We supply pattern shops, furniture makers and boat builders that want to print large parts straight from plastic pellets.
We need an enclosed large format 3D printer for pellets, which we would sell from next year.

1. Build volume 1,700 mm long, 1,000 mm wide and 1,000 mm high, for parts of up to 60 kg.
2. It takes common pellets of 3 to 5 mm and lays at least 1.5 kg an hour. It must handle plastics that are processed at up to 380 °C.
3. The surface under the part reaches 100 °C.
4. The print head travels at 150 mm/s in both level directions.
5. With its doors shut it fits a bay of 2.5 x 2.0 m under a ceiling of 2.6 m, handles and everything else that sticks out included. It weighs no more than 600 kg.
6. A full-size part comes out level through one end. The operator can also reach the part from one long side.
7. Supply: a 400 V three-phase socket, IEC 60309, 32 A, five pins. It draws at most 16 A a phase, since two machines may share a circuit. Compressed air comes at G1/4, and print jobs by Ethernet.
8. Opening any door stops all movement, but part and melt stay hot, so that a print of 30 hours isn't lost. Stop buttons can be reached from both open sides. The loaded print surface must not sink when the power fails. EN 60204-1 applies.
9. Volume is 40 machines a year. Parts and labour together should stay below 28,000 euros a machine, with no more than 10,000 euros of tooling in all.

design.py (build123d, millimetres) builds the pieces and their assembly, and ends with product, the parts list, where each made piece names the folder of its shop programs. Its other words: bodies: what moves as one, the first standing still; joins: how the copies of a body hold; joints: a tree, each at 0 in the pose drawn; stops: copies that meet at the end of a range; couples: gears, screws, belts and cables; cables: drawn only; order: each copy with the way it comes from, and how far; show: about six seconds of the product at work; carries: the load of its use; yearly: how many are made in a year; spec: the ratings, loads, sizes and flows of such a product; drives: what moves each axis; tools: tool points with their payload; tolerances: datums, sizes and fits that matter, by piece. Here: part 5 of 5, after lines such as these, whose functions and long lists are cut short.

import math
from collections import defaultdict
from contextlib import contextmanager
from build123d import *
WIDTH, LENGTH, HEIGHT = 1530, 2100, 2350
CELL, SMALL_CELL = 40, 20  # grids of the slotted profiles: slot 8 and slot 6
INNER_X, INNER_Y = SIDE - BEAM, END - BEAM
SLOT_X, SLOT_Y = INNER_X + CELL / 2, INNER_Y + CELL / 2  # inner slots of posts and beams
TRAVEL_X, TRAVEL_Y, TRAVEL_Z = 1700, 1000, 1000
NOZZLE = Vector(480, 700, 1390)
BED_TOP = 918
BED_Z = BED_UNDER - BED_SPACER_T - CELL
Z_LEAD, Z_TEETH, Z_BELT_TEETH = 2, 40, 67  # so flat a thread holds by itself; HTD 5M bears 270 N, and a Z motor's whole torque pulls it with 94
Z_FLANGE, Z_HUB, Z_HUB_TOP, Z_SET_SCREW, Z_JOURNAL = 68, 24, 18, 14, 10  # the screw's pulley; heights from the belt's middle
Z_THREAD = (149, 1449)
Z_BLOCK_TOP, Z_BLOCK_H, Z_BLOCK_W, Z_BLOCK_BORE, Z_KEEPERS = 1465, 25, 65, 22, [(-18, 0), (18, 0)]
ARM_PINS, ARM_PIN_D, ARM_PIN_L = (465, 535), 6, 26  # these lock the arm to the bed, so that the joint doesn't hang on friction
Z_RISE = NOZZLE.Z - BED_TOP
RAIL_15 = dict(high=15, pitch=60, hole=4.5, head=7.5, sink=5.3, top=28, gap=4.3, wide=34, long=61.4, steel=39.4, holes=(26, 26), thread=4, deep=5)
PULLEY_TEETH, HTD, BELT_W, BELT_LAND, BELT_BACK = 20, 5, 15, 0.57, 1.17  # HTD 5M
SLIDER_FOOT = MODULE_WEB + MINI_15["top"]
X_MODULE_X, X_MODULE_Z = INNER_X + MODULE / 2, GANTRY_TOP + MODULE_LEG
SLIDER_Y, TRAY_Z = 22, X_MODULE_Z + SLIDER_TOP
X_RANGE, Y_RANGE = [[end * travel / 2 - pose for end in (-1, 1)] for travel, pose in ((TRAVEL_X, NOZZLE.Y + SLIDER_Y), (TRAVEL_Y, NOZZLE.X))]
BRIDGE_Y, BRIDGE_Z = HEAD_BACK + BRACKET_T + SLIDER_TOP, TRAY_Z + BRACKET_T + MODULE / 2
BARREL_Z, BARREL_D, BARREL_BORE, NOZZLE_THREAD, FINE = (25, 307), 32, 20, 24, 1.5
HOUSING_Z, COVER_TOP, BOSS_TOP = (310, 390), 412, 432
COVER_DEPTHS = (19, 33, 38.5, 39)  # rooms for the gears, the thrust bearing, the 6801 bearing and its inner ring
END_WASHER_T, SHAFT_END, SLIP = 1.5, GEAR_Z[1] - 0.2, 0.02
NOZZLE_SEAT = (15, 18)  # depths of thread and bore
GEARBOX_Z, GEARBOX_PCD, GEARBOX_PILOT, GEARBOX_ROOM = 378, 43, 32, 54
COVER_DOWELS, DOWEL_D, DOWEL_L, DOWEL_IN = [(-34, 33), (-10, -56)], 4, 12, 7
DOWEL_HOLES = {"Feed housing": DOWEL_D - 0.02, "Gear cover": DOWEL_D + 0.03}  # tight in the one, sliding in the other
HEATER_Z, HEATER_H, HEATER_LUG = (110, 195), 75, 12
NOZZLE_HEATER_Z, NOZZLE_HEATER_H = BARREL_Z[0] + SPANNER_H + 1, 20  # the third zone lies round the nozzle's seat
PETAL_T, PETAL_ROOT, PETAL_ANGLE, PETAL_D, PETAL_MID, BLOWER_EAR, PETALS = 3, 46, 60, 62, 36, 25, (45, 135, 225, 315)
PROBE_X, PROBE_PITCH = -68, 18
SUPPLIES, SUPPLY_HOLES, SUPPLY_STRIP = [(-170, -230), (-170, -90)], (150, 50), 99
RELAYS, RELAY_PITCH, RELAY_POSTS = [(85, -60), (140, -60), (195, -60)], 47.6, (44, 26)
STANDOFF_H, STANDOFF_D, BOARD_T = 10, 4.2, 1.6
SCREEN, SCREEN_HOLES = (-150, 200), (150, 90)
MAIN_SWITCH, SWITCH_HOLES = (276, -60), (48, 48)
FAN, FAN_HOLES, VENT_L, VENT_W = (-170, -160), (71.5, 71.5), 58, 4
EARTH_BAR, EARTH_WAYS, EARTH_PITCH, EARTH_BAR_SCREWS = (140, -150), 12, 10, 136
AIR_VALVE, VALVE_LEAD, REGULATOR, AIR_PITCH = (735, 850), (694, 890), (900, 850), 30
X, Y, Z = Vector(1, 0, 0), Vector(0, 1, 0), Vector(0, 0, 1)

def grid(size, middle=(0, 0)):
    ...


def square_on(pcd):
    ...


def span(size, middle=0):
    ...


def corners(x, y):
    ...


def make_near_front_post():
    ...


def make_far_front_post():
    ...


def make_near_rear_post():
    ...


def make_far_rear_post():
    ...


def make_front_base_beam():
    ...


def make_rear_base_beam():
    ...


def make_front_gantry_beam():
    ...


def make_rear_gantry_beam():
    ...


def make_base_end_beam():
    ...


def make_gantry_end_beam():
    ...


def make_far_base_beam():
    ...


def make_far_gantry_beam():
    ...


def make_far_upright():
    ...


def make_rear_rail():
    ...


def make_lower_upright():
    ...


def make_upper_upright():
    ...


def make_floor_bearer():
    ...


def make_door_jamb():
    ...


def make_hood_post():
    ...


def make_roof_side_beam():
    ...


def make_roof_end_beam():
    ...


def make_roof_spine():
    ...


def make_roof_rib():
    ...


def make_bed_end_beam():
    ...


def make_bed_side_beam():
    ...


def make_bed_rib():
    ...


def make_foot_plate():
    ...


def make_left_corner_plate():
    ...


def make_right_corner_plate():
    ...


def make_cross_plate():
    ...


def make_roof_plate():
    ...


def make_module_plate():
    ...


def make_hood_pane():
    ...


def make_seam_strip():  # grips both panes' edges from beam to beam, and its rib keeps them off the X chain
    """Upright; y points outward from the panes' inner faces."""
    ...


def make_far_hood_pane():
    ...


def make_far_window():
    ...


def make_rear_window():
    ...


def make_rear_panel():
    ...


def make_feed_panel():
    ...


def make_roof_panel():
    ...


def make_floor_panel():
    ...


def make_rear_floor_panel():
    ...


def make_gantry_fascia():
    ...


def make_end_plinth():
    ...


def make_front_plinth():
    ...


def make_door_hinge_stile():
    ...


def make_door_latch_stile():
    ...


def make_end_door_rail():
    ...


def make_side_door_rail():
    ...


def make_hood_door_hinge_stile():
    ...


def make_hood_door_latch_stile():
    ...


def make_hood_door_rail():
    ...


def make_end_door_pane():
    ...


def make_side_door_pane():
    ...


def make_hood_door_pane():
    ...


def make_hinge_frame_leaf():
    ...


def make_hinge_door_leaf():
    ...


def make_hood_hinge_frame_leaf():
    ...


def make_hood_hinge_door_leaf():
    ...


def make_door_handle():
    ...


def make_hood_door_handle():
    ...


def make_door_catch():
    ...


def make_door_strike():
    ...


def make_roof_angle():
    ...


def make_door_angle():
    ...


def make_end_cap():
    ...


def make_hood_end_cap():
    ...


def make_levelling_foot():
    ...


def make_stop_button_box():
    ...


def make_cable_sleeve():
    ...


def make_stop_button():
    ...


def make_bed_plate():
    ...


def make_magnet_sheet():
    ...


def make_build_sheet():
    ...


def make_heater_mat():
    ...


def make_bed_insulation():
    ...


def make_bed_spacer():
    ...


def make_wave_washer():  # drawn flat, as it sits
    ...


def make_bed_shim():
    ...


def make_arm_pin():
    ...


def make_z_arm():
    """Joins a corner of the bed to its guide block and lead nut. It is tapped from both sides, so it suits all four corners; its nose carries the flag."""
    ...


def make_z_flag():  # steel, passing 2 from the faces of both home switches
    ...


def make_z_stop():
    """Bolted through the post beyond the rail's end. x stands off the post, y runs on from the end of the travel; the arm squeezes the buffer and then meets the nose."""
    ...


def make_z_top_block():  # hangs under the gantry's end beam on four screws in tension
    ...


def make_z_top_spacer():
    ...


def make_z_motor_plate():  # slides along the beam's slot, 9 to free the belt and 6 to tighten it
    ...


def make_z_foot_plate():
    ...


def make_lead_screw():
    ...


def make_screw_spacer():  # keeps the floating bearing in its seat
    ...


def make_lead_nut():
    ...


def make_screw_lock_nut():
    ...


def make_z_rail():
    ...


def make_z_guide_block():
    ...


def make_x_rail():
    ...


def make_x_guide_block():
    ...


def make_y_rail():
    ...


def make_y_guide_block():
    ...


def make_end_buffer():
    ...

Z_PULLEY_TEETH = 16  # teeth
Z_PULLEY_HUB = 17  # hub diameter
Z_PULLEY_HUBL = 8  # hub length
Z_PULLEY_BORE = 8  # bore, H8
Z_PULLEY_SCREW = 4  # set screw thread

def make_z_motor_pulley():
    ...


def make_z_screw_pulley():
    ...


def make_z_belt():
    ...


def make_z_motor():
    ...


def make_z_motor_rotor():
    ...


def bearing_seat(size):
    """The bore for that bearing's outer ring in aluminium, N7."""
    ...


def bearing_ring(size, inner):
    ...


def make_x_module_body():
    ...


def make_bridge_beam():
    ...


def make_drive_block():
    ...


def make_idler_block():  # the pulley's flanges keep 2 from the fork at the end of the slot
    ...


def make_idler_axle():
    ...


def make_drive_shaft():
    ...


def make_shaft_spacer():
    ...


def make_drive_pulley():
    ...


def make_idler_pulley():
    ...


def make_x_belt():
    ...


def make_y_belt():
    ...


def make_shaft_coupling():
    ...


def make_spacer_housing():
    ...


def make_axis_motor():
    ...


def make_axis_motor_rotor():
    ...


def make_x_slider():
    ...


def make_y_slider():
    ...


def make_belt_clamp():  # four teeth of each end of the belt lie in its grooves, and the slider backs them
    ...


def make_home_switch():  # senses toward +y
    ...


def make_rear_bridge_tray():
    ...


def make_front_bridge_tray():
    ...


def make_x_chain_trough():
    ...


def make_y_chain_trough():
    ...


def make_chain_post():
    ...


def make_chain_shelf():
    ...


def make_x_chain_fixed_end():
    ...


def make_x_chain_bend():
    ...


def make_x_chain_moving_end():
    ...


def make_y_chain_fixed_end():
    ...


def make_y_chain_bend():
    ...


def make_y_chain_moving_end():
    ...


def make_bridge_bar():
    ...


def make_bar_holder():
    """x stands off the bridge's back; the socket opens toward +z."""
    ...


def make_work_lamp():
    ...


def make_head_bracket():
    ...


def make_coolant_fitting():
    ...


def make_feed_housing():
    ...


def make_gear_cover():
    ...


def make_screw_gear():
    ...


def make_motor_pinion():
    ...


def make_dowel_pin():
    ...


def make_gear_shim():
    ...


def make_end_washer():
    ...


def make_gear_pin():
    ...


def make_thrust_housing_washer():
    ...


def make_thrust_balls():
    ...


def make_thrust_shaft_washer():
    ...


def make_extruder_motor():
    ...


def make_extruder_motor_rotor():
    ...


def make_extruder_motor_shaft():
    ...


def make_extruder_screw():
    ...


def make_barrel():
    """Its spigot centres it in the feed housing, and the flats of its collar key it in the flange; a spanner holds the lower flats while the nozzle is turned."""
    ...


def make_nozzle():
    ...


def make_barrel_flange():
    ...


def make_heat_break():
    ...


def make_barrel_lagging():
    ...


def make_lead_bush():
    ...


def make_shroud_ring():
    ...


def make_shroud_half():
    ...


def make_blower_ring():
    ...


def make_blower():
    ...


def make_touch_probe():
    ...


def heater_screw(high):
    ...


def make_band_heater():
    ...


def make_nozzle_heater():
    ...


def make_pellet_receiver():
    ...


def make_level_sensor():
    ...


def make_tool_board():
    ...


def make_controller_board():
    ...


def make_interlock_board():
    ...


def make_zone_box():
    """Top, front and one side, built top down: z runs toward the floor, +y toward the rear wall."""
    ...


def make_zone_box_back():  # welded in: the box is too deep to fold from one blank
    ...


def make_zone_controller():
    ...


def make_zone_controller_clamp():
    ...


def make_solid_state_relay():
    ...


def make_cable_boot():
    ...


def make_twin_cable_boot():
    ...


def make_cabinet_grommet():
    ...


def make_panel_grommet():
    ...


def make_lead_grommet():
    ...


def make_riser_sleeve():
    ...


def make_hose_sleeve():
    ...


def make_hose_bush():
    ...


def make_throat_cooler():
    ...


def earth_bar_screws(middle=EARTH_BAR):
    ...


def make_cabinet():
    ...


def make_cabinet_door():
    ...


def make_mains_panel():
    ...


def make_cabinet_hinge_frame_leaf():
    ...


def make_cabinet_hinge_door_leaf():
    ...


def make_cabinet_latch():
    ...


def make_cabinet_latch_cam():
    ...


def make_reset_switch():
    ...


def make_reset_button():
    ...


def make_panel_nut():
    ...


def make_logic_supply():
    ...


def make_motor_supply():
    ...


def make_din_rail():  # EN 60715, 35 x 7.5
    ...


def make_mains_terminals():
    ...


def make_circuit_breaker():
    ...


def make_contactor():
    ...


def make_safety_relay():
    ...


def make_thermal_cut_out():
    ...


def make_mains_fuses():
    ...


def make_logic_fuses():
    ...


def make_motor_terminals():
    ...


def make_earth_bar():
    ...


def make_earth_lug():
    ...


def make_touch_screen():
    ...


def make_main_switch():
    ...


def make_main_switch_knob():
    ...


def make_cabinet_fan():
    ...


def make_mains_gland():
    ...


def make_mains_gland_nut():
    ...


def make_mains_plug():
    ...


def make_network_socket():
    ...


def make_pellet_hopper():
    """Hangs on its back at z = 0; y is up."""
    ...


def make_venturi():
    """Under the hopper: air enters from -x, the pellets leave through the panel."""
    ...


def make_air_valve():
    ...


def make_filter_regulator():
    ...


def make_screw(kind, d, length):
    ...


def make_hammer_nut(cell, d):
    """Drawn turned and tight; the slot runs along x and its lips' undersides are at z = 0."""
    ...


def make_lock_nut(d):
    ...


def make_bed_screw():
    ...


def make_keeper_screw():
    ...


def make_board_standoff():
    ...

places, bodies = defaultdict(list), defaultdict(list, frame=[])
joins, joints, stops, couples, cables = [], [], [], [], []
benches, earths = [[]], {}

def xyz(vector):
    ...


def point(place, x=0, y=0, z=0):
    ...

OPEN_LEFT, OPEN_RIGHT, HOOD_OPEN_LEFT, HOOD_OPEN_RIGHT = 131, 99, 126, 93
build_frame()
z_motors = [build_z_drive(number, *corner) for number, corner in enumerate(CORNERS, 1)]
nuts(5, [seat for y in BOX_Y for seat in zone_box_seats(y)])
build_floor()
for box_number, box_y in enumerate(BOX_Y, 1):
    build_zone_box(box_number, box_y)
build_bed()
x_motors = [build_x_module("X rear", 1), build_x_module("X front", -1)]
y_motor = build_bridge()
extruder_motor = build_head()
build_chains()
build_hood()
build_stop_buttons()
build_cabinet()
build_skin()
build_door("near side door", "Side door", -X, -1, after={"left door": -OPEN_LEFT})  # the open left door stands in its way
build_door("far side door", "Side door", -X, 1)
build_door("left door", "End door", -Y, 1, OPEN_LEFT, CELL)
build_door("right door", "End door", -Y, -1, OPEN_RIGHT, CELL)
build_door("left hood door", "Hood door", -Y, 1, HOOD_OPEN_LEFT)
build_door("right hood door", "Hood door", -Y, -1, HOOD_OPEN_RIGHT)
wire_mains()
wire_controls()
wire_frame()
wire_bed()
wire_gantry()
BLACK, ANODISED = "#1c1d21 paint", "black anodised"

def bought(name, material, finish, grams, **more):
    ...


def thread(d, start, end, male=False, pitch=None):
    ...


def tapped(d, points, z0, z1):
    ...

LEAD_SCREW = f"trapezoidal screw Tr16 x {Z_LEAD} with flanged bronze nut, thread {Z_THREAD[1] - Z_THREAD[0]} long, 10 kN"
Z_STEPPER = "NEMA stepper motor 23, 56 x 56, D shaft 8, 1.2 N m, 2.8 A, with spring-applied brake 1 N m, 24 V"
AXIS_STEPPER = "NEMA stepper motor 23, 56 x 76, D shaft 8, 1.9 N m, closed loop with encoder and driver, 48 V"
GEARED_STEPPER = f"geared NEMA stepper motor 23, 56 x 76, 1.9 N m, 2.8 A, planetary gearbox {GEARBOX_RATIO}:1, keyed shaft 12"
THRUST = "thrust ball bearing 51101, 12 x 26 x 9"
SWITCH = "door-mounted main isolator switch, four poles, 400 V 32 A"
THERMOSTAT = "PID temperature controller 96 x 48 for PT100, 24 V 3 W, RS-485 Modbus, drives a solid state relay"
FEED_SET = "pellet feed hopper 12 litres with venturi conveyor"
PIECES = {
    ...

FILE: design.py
    "Arm pin": bought(f"spring pin ISO 8752 {ARM_PIN_D} x {ARM_PIN_L}", "spring steel", "blackened steel", 3.7),
    "Heater mat": bought("silicone heater mat 490 x 520, 230 V 900 W, with PT100 sensor, thermostat and thermal fuse", "silicone", "#8c2a22 plastic", 520),
    "Bed insulation": bought("self-adhesive EPDM foam pad 490 x 520 x 12, 150 C", "foam", "dark grey plastic", 210),
    "Magnet sheet": bought("self-adhesive magnet sheet 1100 x 1780 x 1.5, 130 C, punched over the screws", "ferrite rubber", "#7d5550 plastic", 10500),
    "Build sheet": bought("build sheet 1050 x 586 x 0.5 with a grip tab, spring steel with textured PEI", "spring steel", "#b5ab80 paint", 2320),
    "Lead screw": bought(LEAD_SCREW, "steel", "bright steel", 1850, threads=[thread(16, (0, 0, Z_THREAD[0]), (0, 0, Z_THREAD[1]), True, Z_LEAD), thread(12, (0, 0, Z_BLOCK_TOP), (0, 0, Z_THREAD[1] + 30), True, 1)]),
    "Lead nut": bought(LEAD_SCREW, "bronze", "brass", 265, threads=[thread(16, (0, 0, -10), (0, 0, 40), pitch=Z_LEAD)]),
    "Keeper screw": bought("flanged button head screw ISO 7380-2, M5 x 10, with thread lock", "steel", "blackened steel", 2.4, threads=[thread(5, (0, 0, 0), (0, 0, -10), True)]),
    "Screw lock nut": bought("square bearing lock nut M12 x 1, self-locking", "steel", "blackened steel", 18, threads=[thread(12, (0, 0, 0), (0, 0, 12), pitch=1)]),
    "Screw spacer": bought("spacer ring 10 x 13 x 2.5", "steel", "bright steel", 1),
    "Shaft spacer": bought("spacer ring 8 x 12 x 3", "steel", "bright steel", 1.5),
    "End buffer": bought("rubber bumper 14 x 15 with steel washer", "rubber", "black rubber", 3),
    "Z motor": bought(Z_STEPPER, "laminated steel", BLACK, 950),
    "Z motor rotor": bought(Z_STEPPER, "steel", "ground steel", 200),
    "Z motor pulley": bought(f"timing pulley HTD 5M, {Z_PULLEY_TEETH} teeth, 15 mm belt, bore 8", "aluminium 6061", "aluminium", 23.8,
                             threads=[thread(Z_PULLEY_SCREW, *[(way * d + Z * Z_PULLEY_HUBL) / 2 for d in (Z_PULLEY_BORE, Z_PULLEY_HUB)]) for way in (X, Y)]),
    "Z screw pulley": bought(f"timing pulley HTD 5M, {Z_TEETH} teeth, 15 mm belt, bore {Z_JOURNAL}", "aluminium 6061", "aluminium", 165, threads=[thread(4, *[(d / 2, 0, Z_SET_SCREW) for d in (Z_JOURNAL, Z_HUB)])]),
    "Z belt": bought(f"timing belt HTD 5M, 5 mm pitch, 15 wide, endless, {Z_BELT_TEETH * HTD} long, {Z_BELT_TEETH} teeth", "rubber", "black rubber", 17, flexible=True),
    "Axis motor": bought(AXIS_STEPPER, "laminated steel", "#4a4a4c paint", 1050),
    "Axis motor rotor": bought(AXIS_STEPPER, "steel", "ground steel", 280),
    "Shaft coupling": bought("clamp coupling 20 x 30, bores 8 and 8, 5 N m", "aluminium", "aluminium", 20),
    "Drive pulley": bought("timing pulley HTD 5M, 20 teeth, 15 mm belt, bore 8, without hub", "aluminium 6061", "aluminium", 34, threads=[thread(4, (0, 4, 0), (0, 13, 0))]),
    "Idler pulley": bought("toothed idler pulley HTD 5M, 20 teeth, 15 mm belt, on two ball bearings, bore 8", "aluminium 6061", "aluminium", 38),
    "X belt": bought("timing belt HTD 5M, 5 mm pitch, 15 wide, open, 3905 long", "rubber", "#55704c plastic", 235, flexible=True),
    "Y belt": bought("timing belt HTD 5M, 5 mm pitch, 15 wide, open, 2775 long", "rubber", "#55704c plastic", 165, flexible=True),
    "Home switch": bought("inductive home switch 18 x 18, 24 V, senses 4 mm", "PBT", "black plastic", 30),
    **{f"X chain {part}": bought("drag chain 55 x 30, radius 75, 41 links with end brackets", "PA6", "black plastic", grams) for part, grams in (("fixed end", 165), ("bend", 220), ("moving end", 40))},
    **{f"Y chain {part}": bought("drag chain 45 x 30, radius 100, 28 links with end brackets", "PA6", "black plastic", grams) for part, grams in (("fixed end", 40), ("bend", 230), ("moving end", 25))},
    "Work lamp": bought("LED bar lamp 24 V 6 W, violet, 420 long", "aluminium", "#e060e8 plastic", 110),
    "Extruder motor": bought(GEARED_STEPPER, "laminated steel", "#33373c paint", 1450, threads=tapped(4, grid(square_on(GEARBOX_PCD)), GEARBOX_Z, GEARBOX_Z - 10)),
    "Extruder motor rotor": bought(GEARED_STEPPER, "steel", "ground steel", 300),
    "Extruder motor shaft": bought(GEARED_STEPPER, "steel", "ground steel", 65, threads=tapped(4, [(0, 0)], SHAFT_END, SHAFT_END - 10)),
    "Extruder screw": bought("pellet extrusion screw 20 x 320, lead 20, nitrided", "steel", "bright steel", 520),
    "Nozzle": bought("pellet extruder nozzle 3 mm, M24 x 1.5, tool steel", "tool steel", "grey steel", 60, threads=[thread(NOZZLE_THREAD, (0, 0, BARREL_Z[0]), (0, 0, BARREL_Z[0] + 12), True)]),
    "Gear shim": bought("support ring DIN 988 12 x 16 x 2", "steel", "bright steel", 1.4),
    "Dowel pin": {"bought": f"ISO2338 {DOWEL_D}x{DOWEL_L}"},
    "End washer": bought("shaft end washer 4.3 x 18 x 1.5", "steel", "zinc steel", 2.8),
    "Gear pin": bought("spring pin ISO 8752 4 x 22", "spring steel", "blackened steel", 1.4),
    **{f"Thrust {part}": bought(THRUST, "bearing steel 100Cr6", "ground steel", grams) for part, grams in (("housing washer", 8.1), ("balls", 5.5), ("shaft washer", 8.4))},
    "Heat break": bought("mica insulating plate 64 x 66 x 3, 700 C, ground parallel, punched to drawing", "mica", "light grey plastic", 22),
    "Barrel lagging": bought("aerogel felt pipe insulation 40/60 x 248, 650 C, slit, one end pared to 46 x 13", "ceramic fibre felt", "white plastic", 65),
    "Lead bush": bought("ceramic lead-through bush 10/6, groove 1", "ceramic", "white plastic", 1.5),
    **{name: bought(f"mineral band heater {BARREL_D} x {high}, 230 V {watts} W, with mica-insulated leads, PT100 sensor and a thermocouple for the thermal cut-out", "stainless steel", "stainless steel", grams,
                    threads=[thread(4, point(heater_screw(high), z=-HEATER_LUG / 2 - 1), point(heater_screw(high), z=-HEATER_LUG))])
       for name, high, watts, grams in (("Band heater", HEATER_H, 450, 160), ("Nozzle heater", NOZZLE_HEATER_H, 200, 45))},
    "Blower": bought("radial blower fan 58 x 15, 24 V 3 W", "PBT", "black plastic", 30, threads=tapped(3, [(x, 0) for x in span(2 * BLOWER_EAR)], 0, 8)),
    "Touch probe": bought("bed touch probe sensor, 5 V", "PC", "#c0281e plastic", 10, threads=tapped(3, [(0, y) for y in span(PROBE_PITCH)], 0, 8)),
    "Level sensor": bought("capacitive level sensor M8 x 1 with lock nut, 24 V", "stainless steel", "stainless steel", 12, threads=[thread(8, (0, 0, 0), (0, 0, -17), True, -1)]),
    "Tool board": bought("CAN-FD tool board 24 V with stepper driver 48 V 5 A, three PT100 inputs, fan and probe ports", "FR4", "#1f3f8f plastic", 35),
    "Controller board": bought("32-bit printer controller board 24 V, six stepper drivers 48 V 6.3 A, CAN-FD and Ethernet", "FR4", "#1f3f8f plastic", 190),
    "Board standoff": {"bought": f"STANDOFF M3x{STANDOFF_H}"},
    "Zone controller": bought(THERMOSTAT, "PC", "#d8d8cf plastic", 190),
    "Zone controller clamp": bought(THERMOSTAT, "PC", "grey plastic", 9),
    "Solid state relay": bought("solid state relay 25 A, 24 to 380 V AC, control 3 to 32 V DC, on a tapped heat spreader", "PBT", "dark grey plastic", 140, threads=tapped(4, [(x, 0) for x in span(RELAY_PITCH)], 0, 7)),
    "Cable boot": bought("rubber strain relief grommet for a 20 mm hole, cable 12", "rubber", "black rubber", 11),
    "Twin cable boot": bought("rubber strain relief grommet for a 20 mm hole, two cables 8 and two 4", "rubber", "black rubber", 12),
    "Cabinet grommet": bought("open cable grommet 40/32, EPDM, groove 2", "rubber", "black rubber", 6),
    "Panel grommet": bought("open cable grommet 40/32, EPDM, groove 3", "rubber", "black rubber", 6),
    "Lead grommet": bought("open cable grommet 10/5, EPDM, groove 1.5", "rubber", "black rubber", 1),
    "Cable sleeve": bought("rubber cable bush 9/7.4, 86 long", "rubber", "black rubber", 2),
    "Riser sleeve": bought("rubber cable bush 11/9, 290 long", "rubber", "black rubber", 11),
    "Hose sleeve": bought("rubber cable bush 20.5/18, 90 long", "rubber", "black rubber", 7),
    "Hose bush": bought("rubber cable bush 20.5/18, 12 long", "rubber", "black rubber", 1),  # these four are lengths of rubber tube, drawn as squeezed
    "Throat cooler": bought("closed-loop liquid cooler with pump, tank, radiator and fan, 24 V 12 W, 8 W/K, ports for 6 mm tube", "aluminium", BLACK, 1100),
    "Coolant fitting": bought("push-in fitting M8 for 6 mm tube, with sealing ring, for water and glycol", "brass", "nickel", 7, threads=[thread(8, (0, 0, 0), (0, 0, -8), True)]),
    "Logic supply": bought("enclosed power supply 24 V 350 W, 14.6 A, 215 x 115 x 30", "aluminium", "aluminium", 760, threads=tapped(4, grid(SUPPLY_HOLES), 0, 5.5)),
    "Motor supply": bought("enclosed power supply 48 V 350 W, 7.3 A, 215 x 115 x 30", "aluminium", "aluminium", 760, threads=tapped(4, grid(SUPPLY_HOLES), 0, 5.5)),
    "DIN rail": bought("DIN rail EN 60715 35 x 7.5, 350 long", "steel", "zinc steel", 120),
    "Mains terminals": bought("DIN rail terminal block, 5 poles with earth, 6 mm2, 41 A", "PA6", "grey plastic", 90),
    "Circuit breaker": bought("residual current circuit breaker with overload trip, 4 poles, 400 V, C16, 30 mA", "PA6", "white plastic", 450),
    "Contactor": bought("modular contactor, 4 poles, 400 V 40 A (48 V DC 25 A), coil 24 V DC, with mirror contact", "PA6", "light grey plastic", 390),
    "Safety relay": bought("two-channel safety relay 24 V DC for stop buttons or door switches, three outputs, monitored reset and contactor feedback", "PA6", "#f2b705 plastic", 180),
    "Thermal cut-out": bought("latching thermal cut-out relay for three thermocouples, 24 V, set to 520 C", "PA6", "light grey plastic", 160),
    "Mains fuses": bought("DIN rail fuse terminals, five poles, with 5 x 20 fuses: three of 3.15 A, two of 4 A slow", "PA6", "dark grey plastic", 88),
    "Logic fuses": bought("DIN rail fuse terminals 24 V, six bridged poles with 0 V returns, with 5 x 20 fuses: one of 5 A, three of 2 A, two of 1 A", "PA6", "dark grey plastic", 105),
    "Motor terminals": bought("DIN rail terminal block, five two-level poles, bridged, 2.5 mm2, 24 A", "PA6", "grey plastic", 70),
    "Earth bar": bought(f"earth terminal bar, brass, {EARTH_WAYS} ways of 6 mm2", "brass", "brass", 110, threads=tapped(4, earth_bar_screws((0, 0)), 0, 10)),
    "Earth lug": bought("earth ring terminal M4, 6 mm2", "copper", "tin", 2),
    "Touch screen": bought("touch screen display 7 inch in a case, 5 V 3 W", "ABS", "black plastic", 330, threads=tapped(4, grid(SCREEN_HOLES), 0, 10)),
    "Main switch": bought(SWITCH, "PA6", "dark grey plastic", 240, threads=tapped(4, grid(SWITCH_HOLES), 0, 10)),
    "Main switch knob": bought(SWITCH, "PA6", "#d8322a plastic", 18),
    "Cabinet fan": bought("axial fan 80 x 80 x 25, 24 V 2 W, 64 m3/h", "PBT", "black plastic", 80, threads=tapped(4, grid(FAN_HOLES), 0, 10)),  # the screws form these threads
    "Mains gland": bought("cable gland M32 x 1.5, cable 11 to 21 mm, nylon", "PA6", "black plastic", 30, threads=[thread(32, (0, 0, 0), (0, 0, -12), True, FINE)]),
    "Mains gland nut": bought("gland lock nut M32 x 1.5, nylon", "PA6", "black plastic", 5, threads=[thread(32, (0, 0, 0), (0, 0, 7), pitch=FINE)]),
    "Mains plug": bought("mains plug IEC 60309, 400 V 32 A, five pins", "PA6", "#c0281e plastic", 280),
    "Network socket": bought("RJ45 panel socket with spring clips", "PC", "black plastic", 8),
    "Pellet hopper": bought(FEED_SET, "HDPE", "dark grey plastic", 1100),
    "Venturi": bought(FEED_SET, "aluminium", "aluminium", 220),
    "Air valve": bought("solenoid air valve with 6 mm push-in ports, 24 V 2 W, normally closed", "aluminium", "aluminium", 110, threads=tapped(4, [(x, 0) for x in span(AIR_PITCH)], 0, 7)),
    "Filter regulator": bought("air filter regulator G1/4 with gauge, 0.2 to 2 bar", "aluminium", "grey plastic", 260, threads=tapped(4, [(x, 0) for x in span(AIR_PITCH)], 0, 7)),
}
PIECES["Barrel"]["threads"] = [thread(NOZZLE_THREAD, (0, 0, BARREL_Z[0]), (0, 0, BARREL_Z[0] + NOZZLE_SEAT[0]))]


def copies(name, piece):
    return [place * piece for place in places[name]]


if __name__ == "__main__":
    assembly = Compound(children=[
        *copies("Rear base beam", make_rear_base_beam()),  # Rear base beam
        *copies("Lower upright", make_lower_upright()),  # Lower upright
        *copies("Rear rail", make_rear_rail()),  # Rear rail
        *copies("Upper upright", make_upper_upright()),  # Upper upright
        *copies("Cross plate", make_cross_plate()),  # Cross plate
        *copies("Rear gantry beam", make_rear_gantry_beam()),  # Rear gantry beam
        *copies("Near rear post", make_near_rear_post()),  # Near rear post
        *copies("Foot plate", make_foot_plate()),  # Foot plate
        *copies("Levelling foot", make_levelling_foot()),  # Levelling foot
        *copies("Far rear post", make_far_rear_post()),  # Far rear post
        *copies("Base end beam", make_base_end_beam()),  # Base end beam
        *copies("Gantry end beam", make_gantry_end_beam()),  # Gantry end beam
        *copies("Far upright", make_far_upright()),  # Far upright
        *copies("Far base beam", make_far_base_beam()),  # Far base beam
        *copies("Far gantry beam", make_far_gantry_beam()),  # Far gantry beam
        *copies("Floor bearer", make_floor_bearer()),  # Floor bearer
        *copies("Front base beam", make_front_base_beam()),  # Front base beam
        *copies("Front gantry beam", make_front_gantry_beam()),  # Front gantry beam
        *copies("Near front post", make_near_front_post()),  # Near front post
        *copies("Far front post", make_far_front_post()),  # Far front post
        *copies("Z rail", make_z_rail()),  # Z rail
        *copies("Z guide block", make_z_guide_block()),  # Z guide block
        *copies("Z foot plate", make_z_foot_plate()),  # Z foot plate
        *copies("Z motor", make_z_motor()),  # Z motor
        *copies("Z motor rotor", make_z_motor_rotor()),  # Z motor rotor
        *copies("Z motor pulley", make_z_motor_pulley()),  # Z motor pulley
        *copies("Z motor plate", make_z_motor_plate()),  # Z motor plate
        *copies("Lead screw", make_lead_screw()),  # Lead screw
        *copies("Lead nut", make_lead_nut()),  # Lead nut
        *copies("Z arm", make_z_arm()),  # Z arm
        *copies("Z flag", make_z_flag()),  # Z flag
        *copies("Z top block", make_z_top_block()),  # Z top block
        *copies("Bearing 7001 inner ring", bearing_ring("7001", True)),  # Bearing 7001 inner ring
        *copies("Bearing 7001 outer ring", bearing_ring("7001", False)),  # Bearing 7001 outer ring
        *copies("Keeper screw", make_keeper_screw()),  # Keeper screw
        *copies("Screw lock nut", make_screw_lock_nut()),  # Screw lock nut
        *copies("Z screw pulley", make_z_screw_pulley()),  # Z screw pulley
        *copies("Screw spacer", make_screw_spacer()),  # Screw spacer
        *copies("Bearing 6900 inner ring", bearing_ring("6900", True)),  # Bearing 6900 inner ring
        *copies("Bearing 6900 outer ring", bearing_ring("6900", False)),  # Bearing 6900 outer ring
        *copies("Z belt", make_z_belt()),  # Z belt
        *copies("Home switch", make_home_switch()),  # Home switch
        *copies("Z top spacer", make_z_top_spacer()),  # Z top spacer
        *copies("Z stop", make_z_stop()),  # Z stop
        *copies("Rear floor panel", make_rear_floor_panel()),  # Rear floor panel
        *copies("Floor panel", make_floor_panel()),  # Floor panel
        *copies("Panel grommet", make_panel_grommet()),  # Panel grommet
        *copies("Zone box", make_zone_box()),  # Zone box
        *copies("Zone box back", make_zone_box_back()),  # Zone box back
        *copies("Zone controller", make_zone_controller()),  # Zone controller
        *copies("Zone controller clamp", make_zone_controller_clamp()),  # Zone controller clamp
        *copies("Solid state relay", make_solid_state_relay()),  # Solid state relay
        *copies("Earth lug", make_earth_lug()),  # Earth lug
        *copies("Twin cable boot", make_twin_cable_boot()),  # Twin cable boot
        *copies("Cable boot", make_cable_boot()),  # Cable boot
        *copies("Bed rib", make_bed_rib()),  # Bed rib
        *copies("Bed side beam", make_bed_side_beam()),  # Bed side beam
        *copies("Bed end beam", make_bed_end_beam()),  # Bed end beam
        *copies("Bed spacer", make_bed_spacer()),  # Bed spacer
        *copies("Bed plate", make_bed_plate()),  # Bed plate
        *copies("Heater mat", make_heater_mat()),  # Heater mat
        *copies("Bed insulation", make_bed_insulation()),  # Bed insulation
        *copies("Wave washer", make_wave_washer()),  # Wave washer
        *copies("Bed screw", make_bed_screw()),  # Bed screw
        *copies("Magnet sheet", make_magnet_sheet()),  # Magnet sheet
        *copies("Build sheet", make_build_sheet()),  # Build sheet
        *copies("Bed shim", make_bed_shim()),  # Bed shim
        *copies("Arm pin", make_arm_pin()),  # Arm pin
        *copies("X module body", make_x_module_body()),  # X module body
        *copies("X rail", make_x_rail()),  # X rail
        *copies("X guide block", make_x_guide_block()),  # X guide block
        *copies("End buffer", make_end_buffer()),  # End buffer
        *copies("Drive block", make_drive_block()),  # Drive block
        *copies("Drive pulley", make_drive_pulley()),  # Drive pulley
        *copies("Bearing F608 inner ring", bearing_ring("F608", True)),  # Bearing F608 inner ring
        *copies("Bearing F608 outer ring", bearing_ring("F608", False)),  # Bearing F608 outer ring
        *copies("Drive shaft", make_drive_shaft()),  # Drive shaft
        *copies("Shaft spacer", make_shaft_spacer()),  # Shaft spacer
        *copies("Shaft coupling", make_shaft_coupling()),  # Shaft coupling
        *copies("Spacer housing", make_spacer_housing()),  # Spacer housing
        *copies("Axis motor", make_axis_motor()),  # Axis motor
        *copies("Axis motor rotor", make_axis_motor_rotor()),  # Axis motor rotor
        *copies("Idler block", make_idler_block()),  # Idler block
        *copies("Idler pulley", make_idler_pulley()),  # Idler pulley
        *copies("Idler axle", make_idler_axle()),  # Idler axle
        *copies("Belt clamp", make_belt_clamp()),  # Belt clamp
        *copies("X belt", make_x_belt()),  # X belt
        *copies("X slider", make_x_slider()),  # X slider
        *copies("Module plate", make_module_plate()),  # Module plate
        *copies("Bridge beam", make_bridge_beam()),  # Bridge beam
        *copies("Y rail", make_y_rail()),  # Y rail
        *copies("Y guide block", make_y_guide_block()),  # Y guide block
        *copies("Y belt", make_y_belt()),  # Y belt
        *copies("Y slider", make_y_slider()),  # Y slider
        *copies("Front bridge tray", make_front_bridge_tray()),  # Front bridge tray
        *copies("Rear bridge tray", make_rear_bridge_tray()),  # Rear bridge tray
        *copies("Bridge bar", make_bridge_bar()),  # Bridge bar
        *copies("Bar holder", make_bar_holder()),  # Bar holder
        *copies("Chain post", make_chain_post()),  # Chain post
        *copies("Work lamp", make_work_lamp()),  # Work lamp
        *copies("Head bracket", make_head_bracket()),  # Head bracket
        *copies("Board standoff", make_board_standoff()),  # Board standoff
        *copies("Tool board", make_tool_board()),  # Tool board
        *copies("Feed housing", make_feed_housing()),  # Feed housing
        *copies("Extruder motor", make_extruder_motor()),  # Extruder motor
        *copies("Extruder motor rotor", make_extruder_motor_rotor()),  # Extruder motor rotor
        *copies("Extruder motor shaft", make_extruder_motor_shaft()),  # Extruder motor shaft
        *copies("Extruder screw", make_extruder_screw()),  # Extruder screw
        *copies("Bearing 6001 inner ring", bearing_ring("6001", True)),  # Bearing 6001 inner ring
        *copies("Bearing 6001 outer ring", bearing_ring("6001", False)),  # Bearing 6001 outer ring
        *copies("Gear shim", make_gear_shim()),  # Gear shim
        *copies("Screw gear", make_screw_gear()),  # Screw gear
        *copies("Gear pin", make_gear_pin()),  # Gear pin
        *copies("Motor pinion", make_motor_pinion()),  # Motor pinion
        *copies("End washer", make_end_washer()),  # End washer
        *copies("Thrust shaft washer", make_thrust_shaft_washer()),  # Thrust shaft washer
        *copies("Thrust balls", make_thrust_balls()),  # Thrust balls
        *copies("Thrust housing washer", make_thrust_housing_washer()),  # Thrust housing washer
        *copies("Bearing 6801 inner ring", bearing_ring("6801", True)),  # Bearing 6801 inner ring
        *copies("Bearing 6801 outer ring", bearing_ring("6801", False)),  # Bearing 6801 outer ring
        *copies("Dowel pin", make_dowel_pin()),  # Dowel pin
        *copies("Gear cover", make_gear_cover()),  # Gear cover
        *copies("Pellet receiver", make_pellet_receiver()),  # Pellet receiver
        *copies("Level sensor", make_level_sensor()),  # Level sensor
        *copies("Coolant fitting", make_coolant_fitting()),  # Coolant fitting
        *copies("Heat break", make_heat_break()),  # Heat break
        *copies("Barrel", make_barrel()),  # Barrel
        *copies("Barrel flange", make_barrel_flange()),  # Barrel flange
        *copies("Band heater", make_band_heater()),  # Band heater
        *copies("Nozzle heater", make_nozzle_heater()),  # Nozzle heater
        *copies("Nozzle", make_nozzle()),  # Nozzle
        *copies("Barrel lagging", make_barrel_lagging()),  # Barrel lagging
        *copies("Shroud half", make_shroud_half()),  # Shroud half
        *copies("Shroud ring", make_shroud_ring()),  # Shroud ring
        *copies("Lead bush", make_lead_bush()),  # Lead bush
        *copies("Blower ring", make_blower_ring()),  # Blower ring
        *copies("Blower", make_blower()),  # Blower
        *copies("Touch probe", make_touch_probe()),  # Touch probe
        *copies("Chain shelf", make_chain_shelf()),  # Chain shelf
        *copies("X chain trough", make_x_chain_trough()),  # X chain trough
        *copies("X chain fixed end", make_x_chain_fixed_end()),  # X chain fixed end
        *copies("X chain bend", make_x_chain_bend()),  # X chain bend
        *copies("X chain moving end", make_x_chain_moving_end()),  # X chain moving end
        *copies("Hose sleeve", make_hose_sleeve()),  # Hose sleeve
        *copies("Hose bush", make_hose_bush()),  # Hose bush
        *copies("Y chain trough", make_y_chain_trough()),  # Y chain trough
        *copies("Y chain fixed end", make_y_chain_fixed_end()),  # Y chain fixed end
        *copies("Y chain bend", make_y_chain_bend()),  # Y chain bend
        *copies("Y chain moving end", make_y_chain_moving_end()),  # Y chain moving end
        *copies("Roof spine", make_roof_spine()),  # Roof spine
        *copies("Roof end beam", make_roof_end_beam()),  # Roof end beam
        *copies("Roof rib", make_roof_rib()),  # Roof rib
        *copies("Roof plate", make_roof_plate()),  # Roof plate
        *copies("Roof side beam", make_roof_side_beam()),  # Roof side beam
        *copies("Roof angle", make_roof_angle()),  # Roof angle
        *copies("Hood post", make_hood_post()),  # Hood post
        *copies("Left corner plate", make_left_corner_plate()),  # Left corner plate
        *copies("Right corner plate", make_right_corner_plate()),  # Right corner plate
        *copies("Cable sleeve", make_cable_sleeve()),  # Cable sleeve
        *copies("Stop button box", make_stop_button_box()),  # Stop button box
        *copies("Stop button", make_stop_button()),  # Stop button
        *copies("Cabinet", make_cabinet()),  # Cabinet
        *copies("Controller board", make_controller_board()),  # Controller board
        *copies("Interlock board", make_interlock_board()),  # Interlock board
        *copies("Motor supply", make_motor_supply()),  # Motor supply
        *copies("Logic supply", make_logic_supply()),  # Logic supply
        *copies("DIN rail", make_din_rail()),  # DIN rail
        *copies("Earth bar", make_earth_bar()),  # Earth bar
        *copies("Mains fuses", make_mains_fuses()),  # Mains fuses
        *copies("Logic fuses", make_logic_fuses()),  # Logic fuses
        *copies("Thermal cut-out", make_thermal_cut_out()),  # Thermal cut-out
        *copies("Safety relay", make_safety_relay()),  # Safety relay
        *copies("Contactor", make_contactor()),  # Contactor
        *copies("Circuit breaker", make_circuit_breaker()),  # Circuit breaker
        *copies("Mains terminals", make_mains_terminals()),  # Mains terminals
        *copies("Motor terminals", make_motor_terminals()),  # Motor terminals
        *copies("Cabinet grommet", make_cabinet_grommet()),  # Cabinet grommet
        *copies("Riser sleeve", make_riser_sleeve()),  # Riser sleeve
        *copies("Mains panel", make_mains_panel()),  # Mains panel
        *copies("Reset switch", make_reset_switch()),  # Reset switch
        *copies("Reset button", make_reset_button()),  # Reset button
        *copies("Panel nut", make_panel_nut()),  # Panel nut
        *copies("Cabinet door", make_cabinet_door()),  # Cabinet door
        *copies("Cabinet latch", make_cabinet_latch()),  # Cabinet latch
        *copies("Cabinet latch cam", make_cabinet_latch_cam()),  # Cabinet latch cam
        *copies("Cabinet hinge door leaf", make_cabinet_hinge_door_leaf()),  # Cabinet hinge door leaf
        *copies("Cabinet hinge frame leaf", make_cabinet_hinge_frame_leaf()),  # Cabinet hinge frame leaf
        *copies("Touch screen", make_touch_screen()),  # Touch screen
        *copies("Main switch", make_main_switch()),  # Main switch
        *copies("Main switch knob", make_main_switch_knob()),  # Main switch knob
        *copies("Cabinet fan", make_cabinet_fan()),  # Cabinet fan
        *copies("Mains gland", make_mains_gland()),  # Mains gland
        *copies("Mains gland nut", make_mains_gland_nut()),  # Mains gland nut
        *copies("Network socket", make_network_socket()),  # Network socket
        *copies("Throat cooler", make_throat_cooler()),  # Throat cooler
        *copies("Rear panel", make_rear_panel()),  # Rear panel
        *copies("Feed panel", make_feed_panel()),  # Feed panel
        *copies("Lead grommet", make_lead_grommet()),  # Lead grommet
        *copies("Air valve", make_air_valve()),  # Air valve
        *copies("Filter regulator", make_filter_regulator()),  # Filter regulator
        *copies("Rear window", make_rear_window()),  # Rear window
        *copies("Pellet hopper", make_pellet_hopper()),  # Pellet hopper
        *copies("Venturi", make_venturi()),  # Venturi
        *copies("Front plinth", make_front_plinth()),  # Front plinth
        *copies("Gantry fascia", make_gantry_fascia()),  # Gantry fascia
        *copies("Far hood pane", make_far_hood_pane()),  # Far hood pane
        *copies("End plinth", make_end_plinth()),  # End plinth
        *copies("Far window", make_far_window()),  # Far window
        *copies("Roof panel", make_roof_panel()),  # Roof panel
        *copies("Hood pane", make_hood_pane()),  # Hood pane
        *copies("Seam strip", make_seam_strip()),  # Seam strip
        *copies("Door jamb", make_door_jamb()),  # Door jamb
        *copies("Mains plug", make_mains_plug()),  # Mains plug
        *copies("Door catch", make_door_catch()),  # Door catch
        *copies("Door hinge stile", make_door_hinge_stile()),  # Door hinge stile
        *copies("Side door rail", make_side_door_rail()),  # Side door rail

        *copies("Door latch stile", make_door_latch_stile()),  # Door latch stile
        *copies("End cap", make_end_cap()),  # End cap
        *copies("Hood end cap", make_hood_end_cap()),  # Hood end cap
        *copies("Door angle", make_door_angle()),  # Door angle
        *copies("Side door pane", make_side_door_pane()),  # Side door pane
        *copies("Door handle", make_door_handle()),  # Door handle
        *copies("Door strike", make_door_strike()),  # Door strike
        *copies("Hinge door leaf", make_hinge_door_leaf()),  # Hinge door leaf
        *copies("Hinge frame leaf", make_hinge_frame_leaf()),  # Hinge frame leaf
        *copies("End door rail", make_end_door_rail()),  # End door rail
        *copies("End door pane", make_end_door_pane()),  # End door pane
        *copies("Hood door hinge stile", make_hood_door_hinge_stile()),  # Hood door hinge stile
        *copies("Hood door rail", make_hood_door_rail()),  # Hood door rail
        *copies("Hood door latch stile", make_hood_door_latch_stile()),  # Hood door latch stile
        *copies("Hood door pane", make_hood_door_pane()),  # Hood door pane
        *copies("Hood door handle", make_hood_door_handle()),  # Hood door handle
        *copies("Hood hinge door leaf", make_hood_hinge_door_leaf()),  # Hood hinge door leaf
        *copies("Hood hinge frame leaf", make_hood_hinge_frame_leaf()),  # Hood hinge frame leaf
        *copies("Button screw M3x10", make_screw("Button", 3, 10)),  # Button screw M3x10
        *copies("Button screw M4x6", make_screw("Button", 4, 6)),  # Button screw M4x6
        *copies("Button screw M4x8", make_screw("Button", 4, 8)),  # Button screw M4x8
        *copies("Button screw M4x8, thread lock", make_screw("Button", 4, 8)),  # Button screw M4x8, thread lock
        *copies("Button screw M4x10", make_screw("Button", 4, 10)),  # Button screw M4x10
        *copies("Button screw M4x12", make_screw("Button", 4, 12)),  # Button screw M4x12
        *copies("Button screw M4x16", make_screw("Button", 4, 16)),  # Button screw M4x16
        *copies("Button screw M5x8", make_screw("Button", 5, 8)),  # Button screw M5x8
        *copies("Button screw M5x10", make_screw("Button", 5, 10)),  # Button screw M5x10
        *copies("Button screw M5x12", make_screw("Button", 5, 12)),  # Button screw M5x12
        *copies("Button screw M5x16", make_screw("Button", 5, 16)),  # Button screw M5x16
        *copies("Button screw M5x25", make_screw("Button", 5, 25)),  # Button screw M5x25
        *copies("Button screw M5x30", make_screw("Button", 5, 30)),  # Button screw M5x30
        *copies("Cap screw M3x12", make_screw("Cap", 3, 12)),  # Cap screw M3x12
        *copies("Cap screw M3x20, thread lock", make_screw("Cap", 3, 20)),  # Cap screw M3x20, thread lock
        *copies("Cap screw M4x10", make_screw("Cap", 4, 10)),  # Cap screw M4x10
        *copies("Cap screw M4x12", make_screw("Cap", 4, 12)),  # Cap screw M4x12
        *copies("Cap screw M4x20", make_screw("Cap", 4, 20)),  # Cap screw M4x20
        *copies("Cap screw M4x30", make_screw("Cap", 4, 30)),  # Cap screw M4x30
        *copies("Cap screw M4x40, thread lock", make_screw("Cap", 4, 40)),  # Cap screw M4x40, thread lock
        *copies("Cap screw M5x20", make_screw("Cap", 5, 20)),  # Cap screw M5x20
        *copies("Cap screw M5x30", make_screw("Cap", 5, 30)),  # Cap screw M5x30
        *copies("Cap screw M5x60", make_screw("Cap", 5, 60)),  # Cap screw M5x60
        *copies("Cap screw M5x65", make_screw("Cap", 5, 65)),  # Cap screw M5x65
        *copies("Cap screw M6x16", make_screw("Cap", 6, 16)),  # Cap screw M6x16
        *copies("Cap screw M6x30", make_screw("Cap", 6, 30)),  # Cap screw M6x30
        *copies("Cap screw M6x35", make_screw("Cap", 6, 35)),  # Cap screw M6x35
        *copies("Cap screw M6x50", make_screw("Cap", 6, 50)),  # Cap screw M6x50
        *copies("Cap screw M6x60", make_screw("Cap", 6, 60)),  # Cap screw M6x60
        *copies("Cap screw M8x50", make_screw("Cap", 8, 50)),  # Cap screw M8x50
        *copies("Countersunk screw M5x8", make_screw("Countersunk", 5, 8)),  # Countersunk screw M5x8
        *copies("Countersunk screw M5x10", make_screw("Countersunk", 5, 10)),  # Countersunk screw M5x10
        *copies("Countersunk screw M5x16", make_screw("Countersunk", 5, 16)),  # Countersunk screw M5x16
        *copies("Countersunk screw M5x20", make_screw("Countersunk", 5, 20)),  # Countersunk screw M5x20
        *copies("Countersunk screw M6x16", make_screw("Countersunk", 6, 16)),  # Countersunk screw M6x16
        *copies("Countersunk screw M8x25", make_screw("Countersunk", 8, 25)),  # Countersunk screw M8x25
        *copies("Set screw M4x6, thread lock", make_screw("Set", 4, 6)),  # Set screw M4x6, thread lock
        *copies("Set screw M8x8, thread sealant", make_screw("Set", 8, 8)),  # Set screw M8x8, thread sealant
        *copies("Lock nut M4", make_lock_nut(4)),  # Lock nut M4
        *copies("Lock nut M5", make_lock_nut(5)),  # Lock nut M5
        *copies("Hammer nut M4", make_hammer_nut(CELL, 4)),  # Hammer nut M4
        *copies("Hammer nut M5", make_hammer_nut(CELL, 5)),  # Hammer nut M5
        *copies("Hammer nut M6", make_hammer_nut(CELL, 6)),  # Hammer nut M6
        *copies("Small hammer nut M5", make_hammer_nut(SMALL_CELL, 5)),  # Small hammer nut M5
    ])

LAYER, PRINT = 2, (-1400, -900)
SHUT = {"left door": -OPEN_LEFT, "right door": -OPEN_RIGHT, "left hood door": -HOOD_OPEN_LEFT, "right hood door": -HOOD_OPEN_RIGHT}

product = {
    "name": "Large format pellet 3D printer",
    "yearly": 40,
    "pieces": PIECES,
    "bodies": dict(bodies),
    "joins": joins,
    "joints": [
        {"name": "X", "type": "slide", "on": "frame", "moves": "bridge", "at": [X_MODULE_X, NOZZLE.Y + SLIDER_Y, X_MODULE_Z + SLIDER_FOOT], "axis": [0, 1, 0], "range": X_RANGE},
        {"name": "Y", "type": "slide", "on": "bridge", "moves": "carriage", "at": [NOZZLE.X, NOZZLE.Y + BRIDGE_Y - SLIDER_FOOT, BRIDGE_Z], "axis": [1, 0, 0], "range": Y_RANGE},
        {"name": "Z", "type": "slide", "on": "frame", "moves": "bed", "at": [SLOT_X, INNER_Y - RAIL_15["top"], BED_Z], "axis": [0, 0, 1], "range": [Z_RISE - TRAVEL_Z, Z_RISE]},
        *joints,
    ],
    "stops": stops,
    "couples": couples,
    # Rated at half the motors' holding torque: X has two motors and Y one on pulleys of 100 mm a turn, Z four at 0.8 mm a turn. Each drive names only its first motor
    # The extruder's motor turns 21.9 times for one turn of the screw; with 0.8 left after the gears, half its holding torque gives 16.6 N m and the whole 33
    "drives": [
        {"joint": "X", "by": x_motors[0], "rated": 120, "peak": 235, "speed": 150},
        {"joint": "Y", "by": y_motor, "rated": 60, "peak": 118, "speed": 150},
        {"joint": "Z", "by": z_motors[0], "rated": 3900, "peak": 7900, "speed": 4, "brake": True},
        {"joint": "extruder", "by": extruder_motor, "rated": 15, "peak": 30, "speed": 240},  # 780 mm3 a turn, so 520 mm3 a second
    ],
    "tools": [{"on": "Nozzle-1", "at": xyz(NOZZLE), "payload_kg": 0.3}, {"on": "Build sheet-2", "at": [0, 0, BED_TOP], "payload_kg": 60}],  # the nozzle carries nothing: its load is the drag of the bead
    "carries": [{"on": ["Build sheet-1", "Build sheet-2", "Build sheet-3"], "newtons": 600}],
    # Rails
    #   400 V three-phase, 32 A: plug, cord, gland in the fixed panel, terminals, main switch, C16 breaker. L1 carries three zones and a band heater (13.7 A), L2 a band heater and both supplies (8.4 A), L3 three zones and the nozzle heater (12.6 A).
    #   Earth: one way of the earth bar each for the cord, the cabinet, its door, its mains panel, the two supplies, the frame, the rear floor panel, the two zone feeds, the bed plate and the head.
    #   230 V heat: heat contactors A and B in series; two feeds of 3 x 1.5 mm2 to the relays in the six zone boxes (900 W each, 12 mm cable with PT100 cores to the mat),
    #     and three 3.15 A fuses, three relays, riser 1 and both chains to the two band heaters (450 W each) and the nozzle heater (200 W).
    #   48 V, 7.3 A: heat contactors, 4 A fuse, motor supply, drive contactors A and B in series, motor terminals. The motors draw 4.7 A in a print: the X motors by 7 mm cables, the Y motor by riser 3
    #     and the X chain (these three carry their own encoders and drivers), the controller's drivers, and the tool board's driver by the tool cable.
    #   24 V, 14.6 A, on with the main switch: 4 A fuse, logic supply, six fused branches: controller and, by the tool cable (riser 2 and both chains, with CAN), tool board 5 A; both safety relays and their four contactor coils 2 A;
    #     thermal cut-out 1 A; interlock board, through both drive contactors, 2 A; throat cooler 1 A; zone controllers 2 A.
    # Drivers and inputs
    #   Controller: four Z motors (2.8 A, 7 mm cables under the floor), step and direction for X and Y, eleven home switches on seven inputs, heater relays, screen, cabinet fan, Ethernet.
    #     The Y home switch and the lamp have cores in the Y motor's cable. Two 4 mm cables take 24 V and RS-485 from zone box to zone box, so the screen and the job set, read and switch off each zone.
    #   Tool board: extruder motor (2.8 A), three PT100, four blowers, touch probe, level sensor.
    #   Interlock board: four Z brakes (cores in their motors' cables) and the air valve, which the controller opens while the level sensor calls for pellets. Its status output tells the controller
    #     that the drives are off, and the job pauses.
    #   Stop relay: two stop buttons and the thermal cut-out. Two outputs each hold one heat contactor, so a stop cuts heat and motors.
    #   Guard relay: six door switches, and the stop relay's third output. Two outputs each hold one drive contactor, so an open door cuts the motors, sets the brakes and shuts the air,
    #     while bed and barrel stay hot. Neither relay closes again until the reset button is pressed with its contactors' mirror contacts shut.
    "cables": cables,
    "order": benches[0],
    "show": [
        {"move": {"Z": Z_RISE - LAYER, **SHUT}, "seconds": 1.2},
        *[{"move": {"X": x, "Y": y, "extruder": 720 * side}, "seconds": 1} for side, (x, y) in enumerate(corners((0, PRINT[0]), (0, PRINT[1]))[::-1], 1)],
        {"move": {"Z": -300, **dict.fromkeys(SHUT, 0)}, "seconds": 1.3},
    ],
    "tolerances": {  # the dowels bring the cover's bearing in line with the housing's; datums are the parting face and the bearing seat
        name: {"general": "ISO 2768-mK", "datums": [[30, -36, HOUSING_Z[1]], [bearing_seat(size) / 2, 0, HOUSING_Z[1] + seat]],
               "features": [{"at": [x, y, HOUSING_Z[1] + math.copysign(3, seat)], "d": DOWEL_HOLES[name], "size": "H7", "position": 0.03} for x, y in COVER_DOWELS]}
        for name, size, seat in (("Feed housing", "6001", -4), ("Gear cover", "6801", COVER_DEPTHS[2] - 2))
    },
    "spec": {"grams": 500000, "size": [None, None, HEIGHT], "volts": 400, "watts": 7200, "hot": {"Band heater-2": 485, "Nozzle heater-1": 495, "Heater mat-1": 120}},
}
